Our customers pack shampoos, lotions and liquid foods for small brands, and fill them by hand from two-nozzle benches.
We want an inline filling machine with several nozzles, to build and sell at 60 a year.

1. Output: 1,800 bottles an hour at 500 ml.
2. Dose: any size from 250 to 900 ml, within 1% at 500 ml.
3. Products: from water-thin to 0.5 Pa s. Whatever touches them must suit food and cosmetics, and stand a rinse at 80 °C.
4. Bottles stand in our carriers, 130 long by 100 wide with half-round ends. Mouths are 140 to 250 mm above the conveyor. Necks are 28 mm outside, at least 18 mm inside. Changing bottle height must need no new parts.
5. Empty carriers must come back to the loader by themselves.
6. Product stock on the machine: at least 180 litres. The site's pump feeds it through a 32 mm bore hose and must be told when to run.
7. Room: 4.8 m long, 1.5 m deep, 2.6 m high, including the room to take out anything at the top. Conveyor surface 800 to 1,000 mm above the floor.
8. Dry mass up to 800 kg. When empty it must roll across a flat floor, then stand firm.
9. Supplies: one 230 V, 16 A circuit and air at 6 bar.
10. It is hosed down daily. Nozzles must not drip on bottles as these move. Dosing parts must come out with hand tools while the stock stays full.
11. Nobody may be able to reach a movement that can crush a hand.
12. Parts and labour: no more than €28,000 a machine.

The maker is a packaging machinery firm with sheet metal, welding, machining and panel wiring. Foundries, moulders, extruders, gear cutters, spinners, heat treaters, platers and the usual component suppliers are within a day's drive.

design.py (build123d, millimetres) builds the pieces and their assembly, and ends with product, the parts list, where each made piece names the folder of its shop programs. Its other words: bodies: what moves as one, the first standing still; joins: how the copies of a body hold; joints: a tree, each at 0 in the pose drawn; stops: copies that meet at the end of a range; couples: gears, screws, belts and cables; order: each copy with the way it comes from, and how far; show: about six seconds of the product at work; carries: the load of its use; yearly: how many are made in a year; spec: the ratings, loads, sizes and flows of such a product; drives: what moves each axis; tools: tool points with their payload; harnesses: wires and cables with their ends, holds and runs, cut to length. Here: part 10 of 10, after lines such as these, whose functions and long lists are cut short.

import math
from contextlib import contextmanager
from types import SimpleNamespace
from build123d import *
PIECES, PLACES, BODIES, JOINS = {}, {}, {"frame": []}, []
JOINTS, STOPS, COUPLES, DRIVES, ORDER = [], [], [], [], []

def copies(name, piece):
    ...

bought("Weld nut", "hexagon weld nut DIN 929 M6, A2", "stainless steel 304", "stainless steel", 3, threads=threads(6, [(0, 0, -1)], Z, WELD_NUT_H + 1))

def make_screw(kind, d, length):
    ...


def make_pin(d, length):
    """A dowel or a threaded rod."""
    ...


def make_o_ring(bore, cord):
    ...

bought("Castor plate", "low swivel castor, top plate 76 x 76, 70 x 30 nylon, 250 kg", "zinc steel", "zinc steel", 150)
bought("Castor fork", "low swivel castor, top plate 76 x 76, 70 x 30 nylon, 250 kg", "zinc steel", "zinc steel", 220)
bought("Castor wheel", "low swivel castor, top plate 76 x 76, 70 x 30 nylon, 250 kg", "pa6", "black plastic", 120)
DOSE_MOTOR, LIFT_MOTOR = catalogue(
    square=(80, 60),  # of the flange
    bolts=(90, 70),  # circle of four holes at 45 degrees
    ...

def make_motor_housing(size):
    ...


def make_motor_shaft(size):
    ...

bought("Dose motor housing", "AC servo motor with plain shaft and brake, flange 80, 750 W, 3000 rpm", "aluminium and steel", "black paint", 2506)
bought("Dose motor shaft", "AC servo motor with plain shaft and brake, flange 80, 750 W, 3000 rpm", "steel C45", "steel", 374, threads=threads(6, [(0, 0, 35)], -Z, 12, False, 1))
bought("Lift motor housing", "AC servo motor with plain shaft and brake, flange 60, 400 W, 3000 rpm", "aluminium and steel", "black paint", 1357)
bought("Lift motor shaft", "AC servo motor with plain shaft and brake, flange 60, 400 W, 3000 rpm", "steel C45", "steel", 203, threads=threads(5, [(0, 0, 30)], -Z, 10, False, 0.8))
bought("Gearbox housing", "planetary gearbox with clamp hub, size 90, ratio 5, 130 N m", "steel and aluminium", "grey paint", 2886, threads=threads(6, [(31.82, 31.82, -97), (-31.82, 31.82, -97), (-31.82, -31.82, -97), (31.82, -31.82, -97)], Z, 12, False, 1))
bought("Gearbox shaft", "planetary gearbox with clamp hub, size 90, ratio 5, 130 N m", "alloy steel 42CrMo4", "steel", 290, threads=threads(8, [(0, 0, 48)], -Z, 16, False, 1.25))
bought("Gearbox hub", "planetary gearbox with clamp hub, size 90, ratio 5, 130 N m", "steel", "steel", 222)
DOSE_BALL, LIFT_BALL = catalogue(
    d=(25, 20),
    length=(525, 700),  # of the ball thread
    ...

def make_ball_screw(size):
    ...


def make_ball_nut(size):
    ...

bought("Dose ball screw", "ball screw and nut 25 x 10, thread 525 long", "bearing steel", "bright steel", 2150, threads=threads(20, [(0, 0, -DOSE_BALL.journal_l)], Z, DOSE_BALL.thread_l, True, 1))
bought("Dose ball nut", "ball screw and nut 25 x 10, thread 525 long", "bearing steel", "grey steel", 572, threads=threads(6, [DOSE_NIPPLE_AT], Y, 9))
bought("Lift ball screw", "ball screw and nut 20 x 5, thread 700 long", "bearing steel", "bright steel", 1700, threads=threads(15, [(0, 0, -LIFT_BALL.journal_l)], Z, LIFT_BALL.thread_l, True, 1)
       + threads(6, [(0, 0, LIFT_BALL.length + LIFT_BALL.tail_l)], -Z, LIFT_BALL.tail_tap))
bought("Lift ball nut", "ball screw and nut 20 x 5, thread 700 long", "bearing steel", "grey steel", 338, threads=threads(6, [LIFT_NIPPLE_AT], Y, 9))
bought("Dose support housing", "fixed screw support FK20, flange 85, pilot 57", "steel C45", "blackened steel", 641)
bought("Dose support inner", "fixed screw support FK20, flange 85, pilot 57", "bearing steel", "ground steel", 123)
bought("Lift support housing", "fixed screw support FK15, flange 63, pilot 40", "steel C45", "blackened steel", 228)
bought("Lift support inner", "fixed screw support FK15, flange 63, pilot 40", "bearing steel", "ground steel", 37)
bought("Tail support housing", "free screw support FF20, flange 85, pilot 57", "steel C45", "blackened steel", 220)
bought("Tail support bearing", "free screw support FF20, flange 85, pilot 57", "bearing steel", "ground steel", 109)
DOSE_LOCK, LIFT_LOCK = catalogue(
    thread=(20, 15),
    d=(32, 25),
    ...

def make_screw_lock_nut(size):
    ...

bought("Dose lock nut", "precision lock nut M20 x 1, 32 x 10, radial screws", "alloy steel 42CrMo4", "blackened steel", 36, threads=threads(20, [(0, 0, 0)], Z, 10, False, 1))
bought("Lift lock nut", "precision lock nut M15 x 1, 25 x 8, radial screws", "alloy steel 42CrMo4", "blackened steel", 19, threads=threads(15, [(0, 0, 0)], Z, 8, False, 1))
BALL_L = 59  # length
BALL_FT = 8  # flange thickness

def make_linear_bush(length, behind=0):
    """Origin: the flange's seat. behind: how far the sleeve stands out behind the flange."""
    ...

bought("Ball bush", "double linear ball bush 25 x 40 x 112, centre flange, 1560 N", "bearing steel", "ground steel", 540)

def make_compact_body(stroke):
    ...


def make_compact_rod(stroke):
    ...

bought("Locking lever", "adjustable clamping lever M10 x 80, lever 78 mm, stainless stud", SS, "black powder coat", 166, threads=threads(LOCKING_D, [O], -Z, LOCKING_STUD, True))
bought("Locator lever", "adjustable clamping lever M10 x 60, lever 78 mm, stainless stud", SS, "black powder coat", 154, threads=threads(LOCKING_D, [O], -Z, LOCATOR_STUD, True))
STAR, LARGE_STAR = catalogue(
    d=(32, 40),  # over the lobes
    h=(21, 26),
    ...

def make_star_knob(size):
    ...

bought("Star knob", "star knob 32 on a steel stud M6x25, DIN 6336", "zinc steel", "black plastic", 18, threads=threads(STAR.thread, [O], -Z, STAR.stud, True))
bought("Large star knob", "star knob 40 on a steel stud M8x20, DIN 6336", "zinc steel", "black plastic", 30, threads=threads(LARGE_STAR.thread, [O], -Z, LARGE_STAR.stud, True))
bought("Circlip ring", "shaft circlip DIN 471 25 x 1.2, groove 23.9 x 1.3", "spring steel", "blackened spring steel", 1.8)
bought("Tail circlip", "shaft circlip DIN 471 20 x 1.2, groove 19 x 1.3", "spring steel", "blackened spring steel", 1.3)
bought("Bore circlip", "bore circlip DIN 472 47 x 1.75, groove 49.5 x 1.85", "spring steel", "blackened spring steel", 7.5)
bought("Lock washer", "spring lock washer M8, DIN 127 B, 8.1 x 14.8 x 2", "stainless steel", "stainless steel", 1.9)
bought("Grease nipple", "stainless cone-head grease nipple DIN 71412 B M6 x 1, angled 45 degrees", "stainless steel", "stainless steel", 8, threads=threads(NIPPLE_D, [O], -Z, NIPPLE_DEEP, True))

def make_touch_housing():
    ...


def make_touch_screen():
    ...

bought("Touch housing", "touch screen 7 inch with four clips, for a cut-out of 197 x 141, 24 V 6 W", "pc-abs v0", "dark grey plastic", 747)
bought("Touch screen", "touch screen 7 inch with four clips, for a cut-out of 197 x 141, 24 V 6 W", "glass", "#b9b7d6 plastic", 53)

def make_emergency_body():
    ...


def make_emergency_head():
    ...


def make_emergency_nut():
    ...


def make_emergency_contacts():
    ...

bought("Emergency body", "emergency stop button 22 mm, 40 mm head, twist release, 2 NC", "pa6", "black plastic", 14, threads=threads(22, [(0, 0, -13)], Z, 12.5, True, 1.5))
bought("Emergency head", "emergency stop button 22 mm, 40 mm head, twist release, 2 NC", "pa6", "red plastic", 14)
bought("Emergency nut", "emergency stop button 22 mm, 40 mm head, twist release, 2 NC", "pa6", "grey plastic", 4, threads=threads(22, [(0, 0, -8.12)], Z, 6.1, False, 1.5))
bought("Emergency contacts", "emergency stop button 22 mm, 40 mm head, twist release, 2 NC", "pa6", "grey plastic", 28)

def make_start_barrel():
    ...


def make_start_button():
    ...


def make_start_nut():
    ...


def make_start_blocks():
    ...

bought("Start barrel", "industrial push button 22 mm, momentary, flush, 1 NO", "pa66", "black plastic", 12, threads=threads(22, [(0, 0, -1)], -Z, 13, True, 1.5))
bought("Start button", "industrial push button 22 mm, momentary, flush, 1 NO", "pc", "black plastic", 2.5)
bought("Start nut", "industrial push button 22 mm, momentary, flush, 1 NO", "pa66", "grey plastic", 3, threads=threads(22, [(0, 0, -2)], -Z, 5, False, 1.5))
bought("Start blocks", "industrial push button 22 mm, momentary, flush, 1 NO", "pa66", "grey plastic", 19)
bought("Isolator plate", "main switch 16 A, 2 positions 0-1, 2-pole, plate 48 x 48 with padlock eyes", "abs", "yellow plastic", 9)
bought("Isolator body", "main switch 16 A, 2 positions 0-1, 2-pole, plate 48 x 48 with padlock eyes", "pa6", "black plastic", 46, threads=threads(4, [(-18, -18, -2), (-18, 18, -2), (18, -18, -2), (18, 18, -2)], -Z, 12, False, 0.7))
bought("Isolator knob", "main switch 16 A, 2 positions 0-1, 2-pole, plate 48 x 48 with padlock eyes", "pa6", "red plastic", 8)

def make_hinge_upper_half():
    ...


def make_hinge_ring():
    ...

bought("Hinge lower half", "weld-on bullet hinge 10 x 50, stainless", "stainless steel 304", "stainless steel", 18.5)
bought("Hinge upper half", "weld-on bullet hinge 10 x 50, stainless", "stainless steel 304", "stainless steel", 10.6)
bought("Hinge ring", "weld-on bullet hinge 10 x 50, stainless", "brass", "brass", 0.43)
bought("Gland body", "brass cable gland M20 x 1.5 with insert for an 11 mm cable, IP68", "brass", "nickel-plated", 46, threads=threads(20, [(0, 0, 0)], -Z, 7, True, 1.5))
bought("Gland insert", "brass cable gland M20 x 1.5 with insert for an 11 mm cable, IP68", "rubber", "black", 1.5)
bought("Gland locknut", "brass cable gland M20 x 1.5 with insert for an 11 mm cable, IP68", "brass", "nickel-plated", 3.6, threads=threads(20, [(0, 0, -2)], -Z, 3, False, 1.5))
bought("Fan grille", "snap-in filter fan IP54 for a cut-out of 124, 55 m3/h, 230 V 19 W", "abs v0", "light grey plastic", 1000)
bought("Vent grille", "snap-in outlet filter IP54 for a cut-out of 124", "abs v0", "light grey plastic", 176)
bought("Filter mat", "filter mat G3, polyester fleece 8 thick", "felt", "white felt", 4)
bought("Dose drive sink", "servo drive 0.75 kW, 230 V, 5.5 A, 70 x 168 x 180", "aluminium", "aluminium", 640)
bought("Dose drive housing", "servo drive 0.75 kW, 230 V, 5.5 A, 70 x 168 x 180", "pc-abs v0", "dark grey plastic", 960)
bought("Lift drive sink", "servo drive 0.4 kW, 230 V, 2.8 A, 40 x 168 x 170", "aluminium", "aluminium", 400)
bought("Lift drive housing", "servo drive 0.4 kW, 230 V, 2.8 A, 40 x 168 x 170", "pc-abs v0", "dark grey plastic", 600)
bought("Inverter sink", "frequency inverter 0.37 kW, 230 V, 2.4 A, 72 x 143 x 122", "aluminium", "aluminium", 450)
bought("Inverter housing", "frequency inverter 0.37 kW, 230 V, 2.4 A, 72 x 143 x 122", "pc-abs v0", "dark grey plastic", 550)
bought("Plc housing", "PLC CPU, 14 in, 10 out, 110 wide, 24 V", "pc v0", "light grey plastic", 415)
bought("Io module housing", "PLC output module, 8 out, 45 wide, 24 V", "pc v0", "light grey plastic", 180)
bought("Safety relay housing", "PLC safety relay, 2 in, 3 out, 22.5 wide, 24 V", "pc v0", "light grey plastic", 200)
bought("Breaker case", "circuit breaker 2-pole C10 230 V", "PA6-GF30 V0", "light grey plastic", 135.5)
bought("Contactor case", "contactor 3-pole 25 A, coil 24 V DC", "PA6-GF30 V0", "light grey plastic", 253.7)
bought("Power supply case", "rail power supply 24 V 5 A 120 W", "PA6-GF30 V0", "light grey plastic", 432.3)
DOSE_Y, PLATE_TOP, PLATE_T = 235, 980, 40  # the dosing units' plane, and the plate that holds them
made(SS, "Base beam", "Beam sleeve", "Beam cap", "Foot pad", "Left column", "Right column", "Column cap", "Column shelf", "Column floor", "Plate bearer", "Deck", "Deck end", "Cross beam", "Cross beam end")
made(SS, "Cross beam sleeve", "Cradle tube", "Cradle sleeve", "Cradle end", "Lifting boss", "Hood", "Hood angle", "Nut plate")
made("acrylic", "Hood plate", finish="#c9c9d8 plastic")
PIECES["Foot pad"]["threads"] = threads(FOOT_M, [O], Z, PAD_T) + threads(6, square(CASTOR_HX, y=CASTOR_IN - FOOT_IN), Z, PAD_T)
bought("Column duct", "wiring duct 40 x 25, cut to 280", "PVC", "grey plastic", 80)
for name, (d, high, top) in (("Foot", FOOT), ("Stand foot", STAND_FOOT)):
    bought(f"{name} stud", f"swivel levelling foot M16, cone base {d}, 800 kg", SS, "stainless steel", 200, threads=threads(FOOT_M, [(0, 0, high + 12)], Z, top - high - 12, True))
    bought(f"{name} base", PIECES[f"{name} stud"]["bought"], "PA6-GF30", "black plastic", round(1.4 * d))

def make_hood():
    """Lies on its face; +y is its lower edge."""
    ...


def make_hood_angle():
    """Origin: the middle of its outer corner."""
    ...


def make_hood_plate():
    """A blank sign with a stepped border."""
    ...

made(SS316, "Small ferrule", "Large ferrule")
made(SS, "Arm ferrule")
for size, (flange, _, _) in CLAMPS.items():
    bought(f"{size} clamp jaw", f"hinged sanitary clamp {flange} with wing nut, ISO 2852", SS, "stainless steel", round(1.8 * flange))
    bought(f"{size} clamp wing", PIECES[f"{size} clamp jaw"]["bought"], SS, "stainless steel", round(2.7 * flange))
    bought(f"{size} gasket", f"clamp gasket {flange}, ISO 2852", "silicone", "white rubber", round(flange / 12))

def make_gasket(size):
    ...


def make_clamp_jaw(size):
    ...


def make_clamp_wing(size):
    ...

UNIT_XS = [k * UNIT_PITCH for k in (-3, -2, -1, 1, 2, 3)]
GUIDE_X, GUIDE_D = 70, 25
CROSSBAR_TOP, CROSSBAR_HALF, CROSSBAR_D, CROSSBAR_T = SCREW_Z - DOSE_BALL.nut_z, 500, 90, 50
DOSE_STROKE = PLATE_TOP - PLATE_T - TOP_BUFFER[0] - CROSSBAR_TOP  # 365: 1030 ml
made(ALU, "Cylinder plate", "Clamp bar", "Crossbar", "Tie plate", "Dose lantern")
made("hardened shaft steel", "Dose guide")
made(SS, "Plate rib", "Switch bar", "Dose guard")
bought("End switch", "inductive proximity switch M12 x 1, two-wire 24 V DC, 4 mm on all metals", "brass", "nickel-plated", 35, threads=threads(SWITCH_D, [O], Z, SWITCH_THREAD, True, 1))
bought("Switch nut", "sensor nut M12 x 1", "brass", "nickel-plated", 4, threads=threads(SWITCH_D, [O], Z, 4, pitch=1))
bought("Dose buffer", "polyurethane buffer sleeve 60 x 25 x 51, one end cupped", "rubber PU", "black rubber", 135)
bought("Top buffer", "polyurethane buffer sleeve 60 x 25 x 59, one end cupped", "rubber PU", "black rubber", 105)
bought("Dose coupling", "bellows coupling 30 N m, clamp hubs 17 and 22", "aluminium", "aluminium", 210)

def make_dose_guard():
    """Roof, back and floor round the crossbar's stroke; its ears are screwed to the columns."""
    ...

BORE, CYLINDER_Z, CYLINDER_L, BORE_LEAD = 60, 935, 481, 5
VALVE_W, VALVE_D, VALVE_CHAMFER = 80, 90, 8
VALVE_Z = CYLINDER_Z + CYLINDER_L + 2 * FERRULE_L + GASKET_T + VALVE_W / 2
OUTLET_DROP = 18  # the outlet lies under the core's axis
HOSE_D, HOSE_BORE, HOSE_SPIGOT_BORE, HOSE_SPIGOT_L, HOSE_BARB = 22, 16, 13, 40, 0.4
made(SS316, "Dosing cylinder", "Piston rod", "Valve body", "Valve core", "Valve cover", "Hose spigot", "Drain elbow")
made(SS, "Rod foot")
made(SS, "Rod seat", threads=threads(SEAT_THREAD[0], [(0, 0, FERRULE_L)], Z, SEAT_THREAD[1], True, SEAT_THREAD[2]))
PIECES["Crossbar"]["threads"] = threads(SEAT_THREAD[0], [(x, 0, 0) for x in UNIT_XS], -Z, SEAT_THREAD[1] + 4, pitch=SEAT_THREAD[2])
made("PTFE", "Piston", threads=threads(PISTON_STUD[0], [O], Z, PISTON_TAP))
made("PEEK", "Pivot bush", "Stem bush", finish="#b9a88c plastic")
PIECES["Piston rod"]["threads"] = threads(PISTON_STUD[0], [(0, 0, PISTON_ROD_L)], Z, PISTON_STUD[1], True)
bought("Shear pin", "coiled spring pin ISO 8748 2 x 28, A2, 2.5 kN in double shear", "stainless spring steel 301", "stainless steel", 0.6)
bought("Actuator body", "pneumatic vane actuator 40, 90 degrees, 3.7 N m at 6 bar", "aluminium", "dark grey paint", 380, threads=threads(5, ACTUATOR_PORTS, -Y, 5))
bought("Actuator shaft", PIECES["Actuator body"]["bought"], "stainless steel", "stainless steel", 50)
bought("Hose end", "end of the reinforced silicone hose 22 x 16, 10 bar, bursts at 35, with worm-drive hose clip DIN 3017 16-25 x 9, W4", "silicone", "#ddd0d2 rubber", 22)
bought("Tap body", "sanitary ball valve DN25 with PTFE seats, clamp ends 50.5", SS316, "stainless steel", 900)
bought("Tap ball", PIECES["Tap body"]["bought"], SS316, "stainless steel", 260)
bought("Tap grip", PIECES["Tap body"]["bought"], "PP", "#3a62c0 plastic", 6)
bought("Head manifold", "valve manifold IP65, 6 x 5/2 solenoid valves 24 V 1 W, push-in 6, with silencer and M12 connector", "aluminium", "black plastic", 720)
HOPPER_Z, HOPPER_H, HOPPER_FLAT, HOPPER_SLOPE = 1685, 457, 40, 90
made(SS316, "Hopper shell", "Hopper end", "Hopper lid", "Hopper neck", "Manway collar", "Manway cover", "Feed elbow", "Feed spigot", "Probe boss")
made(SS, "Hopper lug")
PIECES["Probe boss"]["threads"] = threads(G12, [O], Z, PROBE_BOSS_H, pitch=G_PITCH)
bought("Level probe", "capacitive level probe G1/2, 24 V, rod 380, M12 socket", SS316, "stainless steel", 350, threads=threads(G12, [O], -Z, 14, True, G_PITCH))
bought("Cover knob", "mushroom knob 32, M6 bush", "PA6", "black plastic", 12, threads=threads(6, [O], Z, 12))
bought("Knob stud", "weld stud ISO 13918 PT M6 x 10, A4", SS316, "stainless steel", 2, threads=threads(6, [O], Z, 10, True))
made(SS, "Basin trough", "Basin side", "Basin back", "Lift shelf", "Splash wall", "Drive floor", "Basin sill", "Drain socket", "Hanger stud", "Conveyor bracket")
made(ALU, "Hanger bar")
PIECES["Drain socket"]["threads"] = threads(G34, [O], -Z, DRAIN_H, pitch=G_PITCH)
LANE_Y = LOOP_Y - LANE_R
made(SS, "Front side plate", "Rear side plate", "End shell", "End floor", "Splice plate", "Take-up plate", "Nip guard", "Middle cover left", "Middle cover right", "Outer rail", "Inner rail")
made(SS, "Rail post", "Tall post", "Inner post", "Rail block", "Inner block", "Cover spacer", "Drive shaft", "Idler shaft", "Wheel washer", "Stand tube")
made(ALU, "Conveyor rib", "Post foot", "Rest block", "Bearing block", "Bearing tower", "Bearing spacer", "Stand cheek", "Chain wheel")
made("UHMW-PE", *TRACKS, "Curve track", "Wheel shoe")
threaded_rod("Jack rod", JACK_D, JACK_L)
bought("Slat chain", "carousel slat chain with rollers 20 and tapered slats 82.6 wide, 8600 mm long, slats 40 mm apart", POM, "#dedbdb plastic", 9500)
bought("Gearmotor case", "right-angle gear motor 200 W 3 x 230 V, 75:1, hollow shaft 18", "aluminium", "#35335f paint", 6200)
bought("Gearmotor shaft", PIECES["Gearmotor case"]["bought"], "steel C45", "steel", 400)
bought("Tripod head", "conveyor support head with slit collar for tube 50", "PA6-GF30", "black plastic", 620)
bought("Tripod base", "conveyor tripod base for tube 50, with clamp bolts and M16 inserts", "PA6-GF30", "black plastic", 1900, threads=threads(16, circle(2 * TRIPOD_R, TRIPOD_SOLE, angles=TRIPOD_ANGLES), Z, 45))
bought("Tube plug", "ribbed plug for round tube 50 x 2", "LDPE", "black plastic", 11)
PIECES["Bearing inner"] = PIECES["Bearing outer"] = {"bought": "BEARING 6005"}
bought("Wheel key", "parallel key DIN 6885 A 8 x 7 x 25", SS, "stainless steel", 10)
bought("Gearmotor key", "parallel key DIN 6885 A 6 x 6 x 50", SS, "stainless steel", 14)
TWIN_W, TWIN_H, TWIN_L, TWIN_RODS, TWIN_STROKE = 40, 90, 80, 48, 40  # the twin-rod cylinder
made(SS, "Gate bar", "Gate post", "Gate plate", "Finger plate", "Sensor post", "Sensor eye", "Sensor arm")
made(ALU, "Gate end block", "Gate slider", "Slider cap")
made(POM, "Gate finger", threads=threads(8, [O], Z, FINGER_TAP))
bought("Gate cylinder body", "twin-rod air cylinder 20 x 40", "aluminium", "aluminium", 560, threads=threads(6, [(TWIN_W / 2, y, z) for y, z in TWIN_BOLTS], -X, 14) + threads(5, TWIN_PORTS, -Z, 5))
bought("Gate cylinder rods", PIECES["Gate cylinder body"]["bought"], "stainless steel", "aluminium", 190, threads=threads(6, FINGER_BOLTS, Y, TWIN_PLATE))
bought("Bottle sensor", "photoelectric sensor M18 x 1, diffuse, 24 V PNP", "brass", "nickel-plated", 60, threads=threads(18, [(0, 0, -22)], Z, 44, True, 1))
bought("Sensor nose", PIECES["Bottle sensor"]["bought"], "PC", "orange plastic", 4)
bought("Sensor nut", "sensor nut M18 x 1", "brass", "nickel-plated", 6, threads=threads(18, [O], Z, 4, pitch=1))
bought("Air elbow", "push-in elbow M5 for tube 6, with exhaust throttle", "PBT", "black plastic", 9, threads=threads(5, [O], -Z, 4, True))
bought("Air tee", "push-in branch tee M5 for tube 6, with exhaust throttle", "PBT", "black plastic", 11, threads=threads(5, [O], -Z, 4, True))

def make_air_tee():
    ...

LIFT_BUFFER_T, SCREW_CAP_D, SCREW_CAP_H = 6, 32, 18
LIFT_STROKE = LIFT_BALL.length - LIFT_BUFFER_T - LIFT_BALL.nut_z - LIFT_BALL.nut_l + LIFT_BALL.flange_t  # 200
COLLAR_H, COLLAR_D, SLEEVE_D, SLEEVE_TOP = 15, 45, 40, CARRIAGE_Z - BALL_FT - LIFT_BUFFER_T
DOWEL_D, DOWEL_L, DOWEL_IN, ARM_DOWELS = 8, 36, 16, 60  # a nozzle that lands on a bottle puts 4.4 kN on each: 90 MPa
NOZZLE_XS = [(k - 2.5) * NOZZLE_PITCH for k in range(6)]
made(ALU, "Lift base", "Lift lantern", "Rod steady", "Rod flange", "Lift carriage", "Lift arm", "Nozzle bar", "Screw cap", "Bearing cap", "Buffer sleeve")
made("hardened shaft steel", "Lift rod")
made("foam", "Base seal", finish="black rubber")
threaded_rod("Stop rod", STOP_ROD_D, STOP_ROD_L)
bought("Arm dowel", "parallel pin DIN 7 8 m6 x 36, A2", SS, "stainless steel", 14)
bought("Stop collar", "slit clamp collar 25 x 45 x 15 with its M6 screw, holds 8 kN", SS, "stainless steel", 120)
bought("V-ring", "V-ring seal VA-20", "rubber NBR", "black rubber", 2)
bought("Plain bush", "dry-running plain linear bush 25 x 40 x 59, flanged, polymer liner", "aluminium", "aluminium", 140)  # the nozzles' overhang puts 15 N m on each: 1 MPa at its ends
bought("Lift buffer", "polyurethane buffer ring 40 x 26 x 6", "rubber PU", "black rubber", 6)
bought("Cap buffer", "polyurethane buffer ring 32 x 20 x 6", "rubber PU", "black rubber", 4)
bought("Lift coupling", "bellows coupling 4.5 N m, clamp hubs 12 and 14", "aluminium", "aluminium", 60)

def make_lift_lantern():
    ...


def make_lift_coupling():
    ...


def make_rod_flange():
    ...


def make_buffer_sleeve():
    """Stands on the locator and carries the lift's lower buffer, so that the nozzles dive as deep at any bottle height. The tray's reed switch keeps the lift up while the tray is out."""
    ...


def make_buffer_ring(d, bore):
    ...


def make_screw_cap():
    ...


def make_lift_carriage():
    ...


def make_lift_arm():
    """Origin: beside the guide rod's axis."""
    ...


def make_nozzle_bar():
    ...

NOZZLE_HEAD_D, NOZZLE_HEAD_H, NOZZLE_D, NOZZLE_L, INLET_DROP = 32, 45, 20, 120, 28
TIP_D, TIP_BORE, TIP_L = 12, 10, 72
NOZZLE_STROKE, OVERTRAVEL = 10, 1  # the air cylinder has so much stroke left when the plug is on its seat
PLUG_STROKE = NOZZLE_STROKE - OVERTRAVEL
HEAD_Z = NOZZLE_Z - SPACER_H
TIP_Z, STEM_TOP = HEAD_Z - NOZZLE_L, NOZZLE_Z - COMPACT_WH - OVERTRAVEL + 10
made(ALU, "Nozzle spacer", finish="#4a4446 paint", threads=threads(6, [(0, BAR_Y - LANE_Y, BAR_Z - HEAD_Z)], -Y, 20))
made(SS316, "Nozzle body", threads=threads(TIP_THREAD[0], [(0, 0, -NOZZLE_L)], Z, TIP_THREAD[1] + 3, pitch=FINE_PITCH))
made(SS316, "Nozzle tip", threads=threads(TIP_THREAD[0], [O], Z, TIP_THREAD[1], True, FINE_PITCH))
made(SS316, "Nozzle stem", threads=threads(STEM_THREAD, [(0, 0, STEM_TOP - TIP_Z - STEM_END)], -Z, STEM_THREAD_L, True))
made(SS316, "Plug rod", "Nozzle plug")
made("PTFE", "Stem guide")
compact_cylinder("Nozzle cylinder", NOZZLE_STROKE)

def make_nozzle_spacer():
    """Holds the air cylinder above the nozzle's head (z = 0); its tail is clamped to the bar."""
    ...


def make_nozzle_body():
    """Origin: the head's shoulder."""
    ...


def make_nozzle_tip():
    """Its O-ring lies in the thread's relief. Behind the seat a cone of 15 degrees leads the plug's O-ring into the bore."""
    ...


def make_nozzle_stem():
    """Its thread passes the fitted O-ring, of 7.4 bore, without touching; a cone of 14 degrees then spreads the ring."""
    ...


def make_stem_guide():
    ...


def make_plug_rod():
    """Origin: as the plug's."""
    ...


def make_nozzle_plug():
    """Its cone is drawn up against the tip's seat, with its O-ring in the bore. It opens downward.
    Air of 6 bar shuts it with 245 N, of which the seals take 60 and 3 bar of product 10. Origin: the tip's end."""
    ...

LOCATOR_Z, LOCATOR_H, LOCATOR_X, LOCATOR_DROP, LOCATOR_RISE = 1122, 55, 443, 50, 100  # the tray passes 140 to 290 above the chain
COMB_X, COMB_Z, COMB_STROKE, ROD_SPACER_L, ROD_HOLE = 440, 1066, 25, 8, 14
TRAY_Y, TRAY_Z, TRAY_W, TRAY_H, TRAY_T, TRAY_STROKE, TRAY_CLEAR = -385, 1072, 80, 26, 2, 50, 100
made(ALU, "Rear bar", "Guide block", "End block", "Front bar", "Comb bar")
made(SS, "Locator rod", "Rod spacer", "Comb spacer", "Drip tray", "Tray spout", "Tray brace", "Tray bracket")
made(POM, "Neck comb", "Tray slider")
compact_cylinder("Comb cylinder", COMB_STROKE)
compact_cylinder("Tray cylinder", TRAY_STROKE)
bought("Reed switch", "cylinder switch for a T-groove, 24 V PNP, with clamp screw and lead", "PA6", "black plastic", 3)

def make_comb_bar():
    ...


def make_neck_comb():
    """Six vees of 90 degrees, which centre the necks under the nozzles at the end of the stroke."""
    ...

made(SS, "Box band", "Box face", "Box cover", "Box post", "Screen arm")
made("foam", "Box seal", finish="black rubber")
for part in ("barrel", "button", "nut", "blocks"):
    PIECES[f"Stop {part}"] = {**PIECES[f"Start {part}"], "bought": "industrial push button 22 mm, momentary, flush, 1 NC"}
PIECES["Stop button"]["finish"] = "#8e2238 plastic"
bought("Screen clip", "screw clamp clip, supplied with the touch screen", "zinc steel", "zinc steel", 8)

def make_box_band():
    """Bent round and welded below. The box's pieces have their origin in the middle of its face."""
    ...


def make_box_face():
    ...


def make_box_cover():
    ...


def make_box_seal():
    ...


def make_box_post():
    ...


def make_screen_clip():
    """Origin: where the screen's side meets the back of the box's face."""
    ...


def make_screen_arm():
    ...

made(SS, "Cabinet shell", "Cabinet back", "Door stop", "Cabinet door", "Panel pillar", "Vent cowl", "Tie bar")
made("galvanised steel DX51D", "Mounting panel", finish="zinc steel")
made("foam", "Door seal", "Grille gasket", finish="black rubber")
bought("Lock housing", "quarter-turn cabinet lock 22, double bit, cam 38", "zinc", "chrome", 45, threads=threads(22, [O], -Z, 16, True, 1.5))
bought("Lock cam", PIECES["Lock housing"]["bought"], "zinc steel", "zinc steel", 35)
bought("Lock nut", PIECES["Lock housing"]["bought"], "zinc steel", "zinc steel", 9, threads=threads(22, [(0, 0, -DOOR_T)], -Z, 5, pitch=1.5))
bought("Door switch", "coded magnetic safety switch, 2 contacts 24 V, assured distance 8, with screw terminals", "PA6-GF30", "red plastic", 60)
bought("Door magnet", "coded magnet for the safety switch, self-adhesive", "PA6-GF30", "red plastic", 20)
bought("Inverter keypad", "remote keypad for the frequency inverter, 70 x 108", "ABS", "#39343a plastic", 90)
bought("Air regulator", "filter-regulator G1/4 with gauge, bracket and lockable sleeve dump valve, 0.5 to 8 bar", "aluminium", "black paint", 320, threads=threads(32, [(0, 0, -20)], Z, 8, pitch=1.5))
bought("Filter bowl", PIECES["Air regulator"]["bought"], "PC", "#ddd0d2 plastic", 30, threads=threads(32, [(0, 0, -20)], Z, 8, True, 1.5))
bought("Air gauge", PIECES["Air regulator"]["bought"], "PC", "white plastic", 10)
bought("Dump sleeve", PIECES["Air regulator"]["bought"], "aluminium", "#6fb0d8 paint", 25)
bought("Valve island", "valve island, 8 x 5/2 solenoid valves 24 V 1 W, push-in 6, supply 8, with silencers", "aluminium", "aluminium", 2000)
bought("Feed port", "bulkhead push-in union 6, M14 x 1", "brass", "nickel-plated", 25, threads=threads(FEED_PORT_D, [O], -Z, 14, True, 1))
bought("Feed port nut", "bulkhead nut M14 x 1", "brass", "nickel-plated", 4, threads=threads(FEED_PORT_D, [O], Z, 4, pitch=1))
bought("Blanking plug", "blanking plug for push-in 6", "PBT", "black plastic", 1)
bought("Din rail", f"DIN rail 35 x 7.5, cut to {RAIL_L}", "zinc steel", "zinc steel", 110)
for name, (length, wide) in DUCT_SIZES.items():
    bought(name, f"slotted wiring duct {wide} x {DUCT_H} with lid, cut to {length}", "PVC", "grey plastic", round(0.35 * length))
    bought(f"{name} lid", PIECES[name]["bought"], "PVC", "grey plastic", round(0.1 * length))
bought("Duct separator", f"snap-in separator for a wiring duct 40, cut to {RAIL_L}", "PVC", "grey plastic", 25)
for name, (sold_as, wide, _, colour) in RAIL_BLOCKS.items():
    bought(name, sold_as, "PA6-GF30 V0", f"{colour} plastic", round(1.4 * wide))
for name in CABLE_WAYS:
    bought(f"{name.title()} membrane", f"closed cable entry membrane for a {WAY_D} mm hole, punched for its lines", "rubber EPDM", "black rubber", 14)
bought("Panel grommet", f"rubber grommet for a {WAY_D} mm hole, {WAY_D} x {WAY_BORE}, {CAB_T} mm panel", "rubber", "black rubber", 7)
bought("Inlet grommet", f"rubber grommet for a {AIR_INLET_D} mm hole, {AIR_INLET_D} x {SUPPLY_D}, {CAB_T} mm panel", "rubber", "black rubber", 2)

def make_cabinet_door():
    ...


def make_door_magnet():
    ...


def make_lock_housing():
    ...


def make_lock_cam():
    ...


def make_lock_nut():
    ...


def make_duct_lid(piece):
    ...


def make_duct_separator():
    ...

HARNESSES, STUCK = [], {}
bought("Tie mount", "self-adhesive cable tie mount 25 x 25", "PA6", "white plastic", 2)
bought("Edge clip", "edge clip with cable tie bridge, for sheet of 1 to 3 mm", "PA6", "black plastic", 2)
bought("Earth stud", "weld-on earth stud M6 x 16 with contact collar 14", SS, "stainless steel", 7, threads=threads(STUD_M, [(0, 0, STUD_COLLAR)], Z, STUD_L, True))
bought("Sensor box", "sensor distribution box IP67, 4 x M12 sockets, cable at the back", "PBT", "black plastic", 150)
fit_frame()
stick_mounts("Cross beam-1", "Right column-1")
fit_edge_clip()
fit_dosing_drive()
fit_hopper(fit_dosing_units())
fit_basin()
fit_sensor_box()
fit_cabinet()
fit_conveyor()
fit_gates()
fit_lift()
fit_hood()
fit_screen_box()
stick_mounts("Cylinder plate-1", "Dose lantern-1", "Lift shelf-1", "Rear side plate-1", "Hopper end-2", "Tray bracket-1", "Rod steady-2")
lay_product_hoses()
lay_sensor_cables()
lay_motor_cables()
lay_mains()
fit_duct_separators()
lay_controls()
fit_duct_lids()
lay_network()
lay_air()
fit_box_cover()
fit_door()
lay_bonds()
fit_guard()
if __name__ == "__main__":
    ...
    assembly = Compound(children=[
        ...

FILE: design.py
        *copies("Comb cylinder body", make_compact_body(COMB_STROKE)),  # Comb cylinder body
        *copies("Comb cylinder rod", make_compact_rod(COMB_STROKE)),  # Comb cylinder rod
        *copies("Comb bar", make_comb_bar()),  # Comb bar
        *copies("Neck comb", make_neck_comb()),  # Neck comb
        *copies("Button screw M8x25", make_screw("Button screw", 8, 25)),  # Button screw M8x25
        *copies("Buffer sleeve", make_buffer_sleeve()),  # Buffer sleeve
        *copies("Lift buffer", make_buffer_ring(SLEEVE_D, GUIDE_D + 1)),  # Lift buffer
        *copies("Lift carriage", make_lift_carriage()),  # Lift carriage
        *copies("Plain bush", make_linear_bush(BALL_L)),  # Plain bush
        *copies("Lift ball screw", make_ball_screw(LIFT_BALL)),  # Lift ball screw
        *copies("Lift ball nut", make_ball_nut(LIFT_BALL)),  # Lift ball nut
        *copies("Lift arm", make_lift_arm()),  # Lift arm
        *copies("Arm dowel", make_pin(DOWEL_D + 0.01, DOWEL_L)),  # Arm dowel
        *copies("Nozzle bar", make_nozzle_bar()),  # Nozzle bar
        *copies("Cap buffer", make_buffer_ring(SCREW_CAP_D, LIFT_BALL.d - 0.6)),  # Cap buffer
        *copies("Screw cap", make_screw_cap()),  # Screw cap
        *copies("Lift lock nut", make_screw_lock_nut(LIFT_LOCK)),  # Lift lock nut
        *copies("Lift coupling", make_lift_coupling()),  # Lift coupling
        *copies("Lift lantern", make_lift_lantern()),  # Lift lantern
        *copies("Lift motor housing", make_motor_housing(LIFT_MOTOR)),  # Lift motor housing
        *copies("Lift motor shaft", make_motor_shaft(LIFT_MOTOR)),  # Lift motor shaft
        *copies("Rod flange", make_rod_flange()),  # Rod flange
        *copies("Nozzle body", make_nozzle_body()),  # Nozzle body
        *copies("O-ring 8x2", make_o_ring(8, 2)),  # O-ring 8x2
        *copies("Stem guide", make_stem_guide()),  # Stem guide
        *copies("Nozzle spacer", make_nozzle_spacer()),  # Nozzle spacer
        *copies("Set screw M6x12", make_screw("Set screw", 6, 12)),  # Set screw M6x12
        *copies("Nozzle cylinder body", make_compact_body(NOZZLE_STROKE)),  # Nozzle cylinder body
        *copies("Nozzle cylinder rod", make_compact_rod(NOZZLE_STROKE)),  # Nozzle cylinder rod
        *copies("Nozzle tip", make_nozzle_tip()),  # Nozzle tip
        *copies("O-ring 13.5x1.5", make_o_ring(13.5, 1.5)),  # O-ring 13.5x1.5
        *copies("Plug rod", make_plug_rod()),  # Plug rod
        *copies("Nozzle plug", make_nozzle_plug()),  # Nozzle plug
        *copies("Nozzle stem", make_nozzle_stem()),  # Nozzle stem
        *copies("O-ring 7.5x1.5", make_o_ring(7.5, 1.5)),  # O-ring 7.5x1.5
        *copies("Star knob", make_star_knob(STAR)),  # Star knob
        *copies("Air tee", make_air_tee()),  # Air tee
        *copies("Hood angle", make_hood_angle()),  # Hood angle
        *copies("Hood", make_hood()),  # Hood
        *copies("Button screw M5x10", make_screw("Button screw", 5, 10)),  # Button screw M5x10
        *copies("Hood plate", make_hood_plate()),  # Hood plate
        *copies("Arm gasket", make_gasket("Arm")),  # Arm gasket
        *copies("Box band", make_box_band()),  # Box band
        *copies("Box face", make_box_face()),  # Box face
        *copies("Box post", make_box_post()),  # Box post
        *copies("Screen arm", make_screen_arm()),  # Screen arm
        *copies("Touch housing", make_touch_housing()),  # Touch housing

        *copies("Touch screen", make_touch_screen()),  # Touch screen
        *copies("Screen clip", make_screen_clip()),  # Screen clip
        *copies("Start barrel", make_start_barrel()),  # Start barrel
        *copies("Start button", make_start_button()),  # Start button
        *copies("Start nut", make_start_nut()),  # Start nut
        *copies("Start blocks", make_start_blocks()),  # Start blocks
        *copies("Stop barrel", make_start_barrel()),  # Stop barrel
        *copies("Stop button", make_start_button()),  # Stop button
        *copies("Stop nut", make_start_nut()),  # Stop nut
        *copies("Stop blocks", make_start_blocks()),  # Stop blocks
        *copies("Emergency body", make_emergency_body()),  # Emergency body
        *copies("Emergency head", make_emergency_head()),  # Emergency head
        *copies("Emergency nut", make_emergency_nut()),  # Emergency nut
        *copies("Emergency contacts", make_emergency_contacts()),  # Emergency contacts
        *copies("Arm clamp jaw", make_clamp_jaw("Arm")),  # Arm clamp jaw
        *copies("Arm clamp wing", make_clamp_wing("Arm")),  # Arm clamp wing
        *copies("Duct separator", make_duct_separator()),  # Duct separator
        *copies("Cross duct lid", make_duct_lid("Cross duct")),  # Cross duct lid
        *copies("Signal duct lid", make_duct_lid("Signal duct")),  # Signal duct lid
        *copies("Mains duct lid", make_duct_lid("Mains duct")),  # Mains duct lid
        *copies("Box cover", make_box_cover()),  # Box cover
        *copies("Box seal", make_box_seal()),  # Box seal
        *copies("Hinge ring", make_hinge_ring()),  # Hinge ring
        *copies("Cabinet door", make_cabinet_door()),  # Cabinet door
        *copies("Hinge upper half", make_hinge_upper_half()),  # Hinge upper half
        *copies("Door magnet", make_door_magnet()),  # Door magnet
        *copies("Lock housing", make_lock_housing()),  # Lock housing
        *copies("Lock nut", make_lock_nut()),  # Lock nut
        *copies("Lock cam", make_lock_cam()),  # Lock cam
        *copies("Dose guard", make_dose_guard()),  # Dose guard
    ])


def each(name, value):
    return {f"{name} {k}": value for k in range(1, len(UNIT_XS) + 1)}


product = {
    "name": "Six-head inline piston filler with oval conveyor",
    "yearly": 60,
    "pieces": PIECES,
    "bodies": BODIES,
    "joins": JOINS,
    "joints": JOINTS,  # rails, gates, sensors, nozzle pitch, locator rods, take-up and feet are set and clamped, and drawn fixed at one setting
    "stops": STOPS,
    "couples": COUPLES,
    "drives": DRIVES,
    "tools": [
        {"on": "Nozzle tip-3", "at": [NOZZLE_XS[2], LANE_Y, TIP_Z - TIP_L], "payload_kg": 3},  # full hoses and nozzles
        {"on": "Crossbar-1", "at": [0, DOSE_Y, CROSSBAR_TOP], "payload_kg": 8},  # six doses of a litre
    ],
    "order": ORDER,
    "harnesses": HARNESSES,
    "show": [
        {"move": {"comb": COMB_STROKE, "entry gate": TWIN_STROKE, "exit gate": TWIN_STROKE, **each("valve", 90), **each("plug", PLUG_STROKE)}, "seconds": 0.5},
        {"move": {"dose": DOSE_STROKE, "lift": LIFT_STROKE}, "seconds": 3.7},
        {"move": {"comb": 0, "tray": TRAY_STROKE, "entry gate": 0, "exit gate": 0, **each("valve", 0), **each("plug", 0)}, "seconds": 0.5},
        {"move": {"dose": 0, "conveyor": 360}, "seconds": 3.7, "steady": True},
        {"move": {"tray": 0}, "seconds": 0.3},
        {"move": {"lift": 0}, "seconds": 1},
    ],
    "carries": [{"on": ["Hopper shell-1"], "newtons": 2200}],  # 200 litres of product
    "spec": {
        "size": [4330, 1350, 2300],
        "grams": 655000,
        "volts": 230,
        "watts": 2500,
        "mates": [["Dose lantern-1", "planetary square 90 mount"], ["Lift lantern-1", "servo 60 input"], ["Crossbar-1", "nut housing 25"], ["Lift carriage-1", "nut housing 20"],
                  ["Cylinder plate-1", "FK 20 mount"], ["Lift base-1", "FK 15 mount"], ["Drain socket-1", "G3/4 port"], ["Probe boss-1", "G1/2 port"], ["Box face-1", "22 hole"],
                  ["Sensor eye-1", "sensor bracket M18"], ["Crossbar-1", "bush seat LM25", [GUIDE_X, DOSE_Y, CROSSBAR_TOP - BALL_FT], [0, 0, 1]], ["Chain wheel-2", "keyed hub 25"]],
        "work": [
            {"drive": "dose", "by": "motor", "out": "dose", "travel": DOSE_STROKE, "newtons": 5100, "rated": 6500},  # six pistons at 3 bar
            {"drive": "lift", "by": "motor", "out": "lift", "travel": LIFT_STROKE + LOCATOR_DROP, "newtons": 370, "rated": 1400},  # carriage, nozzles, full hoses and the bushes' friction
        ],
        "flows": [  # of the first head: hopper to cylinder, cylinder to hose, hose to bottle
            {"of": "water", "bar": 1, "in": [UNIT_XS[0], DOSE_Y, HOPPER_Z - 5], "out": [UNIT_XS[0], DOSE_Y, CYLINDER_Z + CYLINDER_L], "open": {"valve 1": 0}, "shut": {"valve 1": 90}, "bore": 20},
            {"of": "water", "bar": 3, "in": [UNIT_XS[0], DOSE_Y, CYLINDER_Z + CYLINDER_L], "out": [UNIT_XS[0], DOSE_Y - VALVE_D / 2 - 30, VALVE_Z - OUTLET_DROP], "open": {"valve 1": 90}, "shut": {"valve 1": 0}, "bore": 8},
            {"of": "water", "bar": 3, "in": [NOZZLE_XS[0], LANE_Y + HOSE_SPIGOT_L, HEAD_Z - INLET_DROP], "out": [NOZZLE_XS[0], LANE_Y, TIP_Z - TIP_L - 2 * PLUG_STROKE], "open": {"plug 1": PLUG_STROKE}, "shut": {"plug 1": 0}, "bore": 2},
        ],
        "loads": [{"in": "Dosing cylinder-1", "bar": 3}, {"joint": "dose", "newtons": 5100}],
    },
}
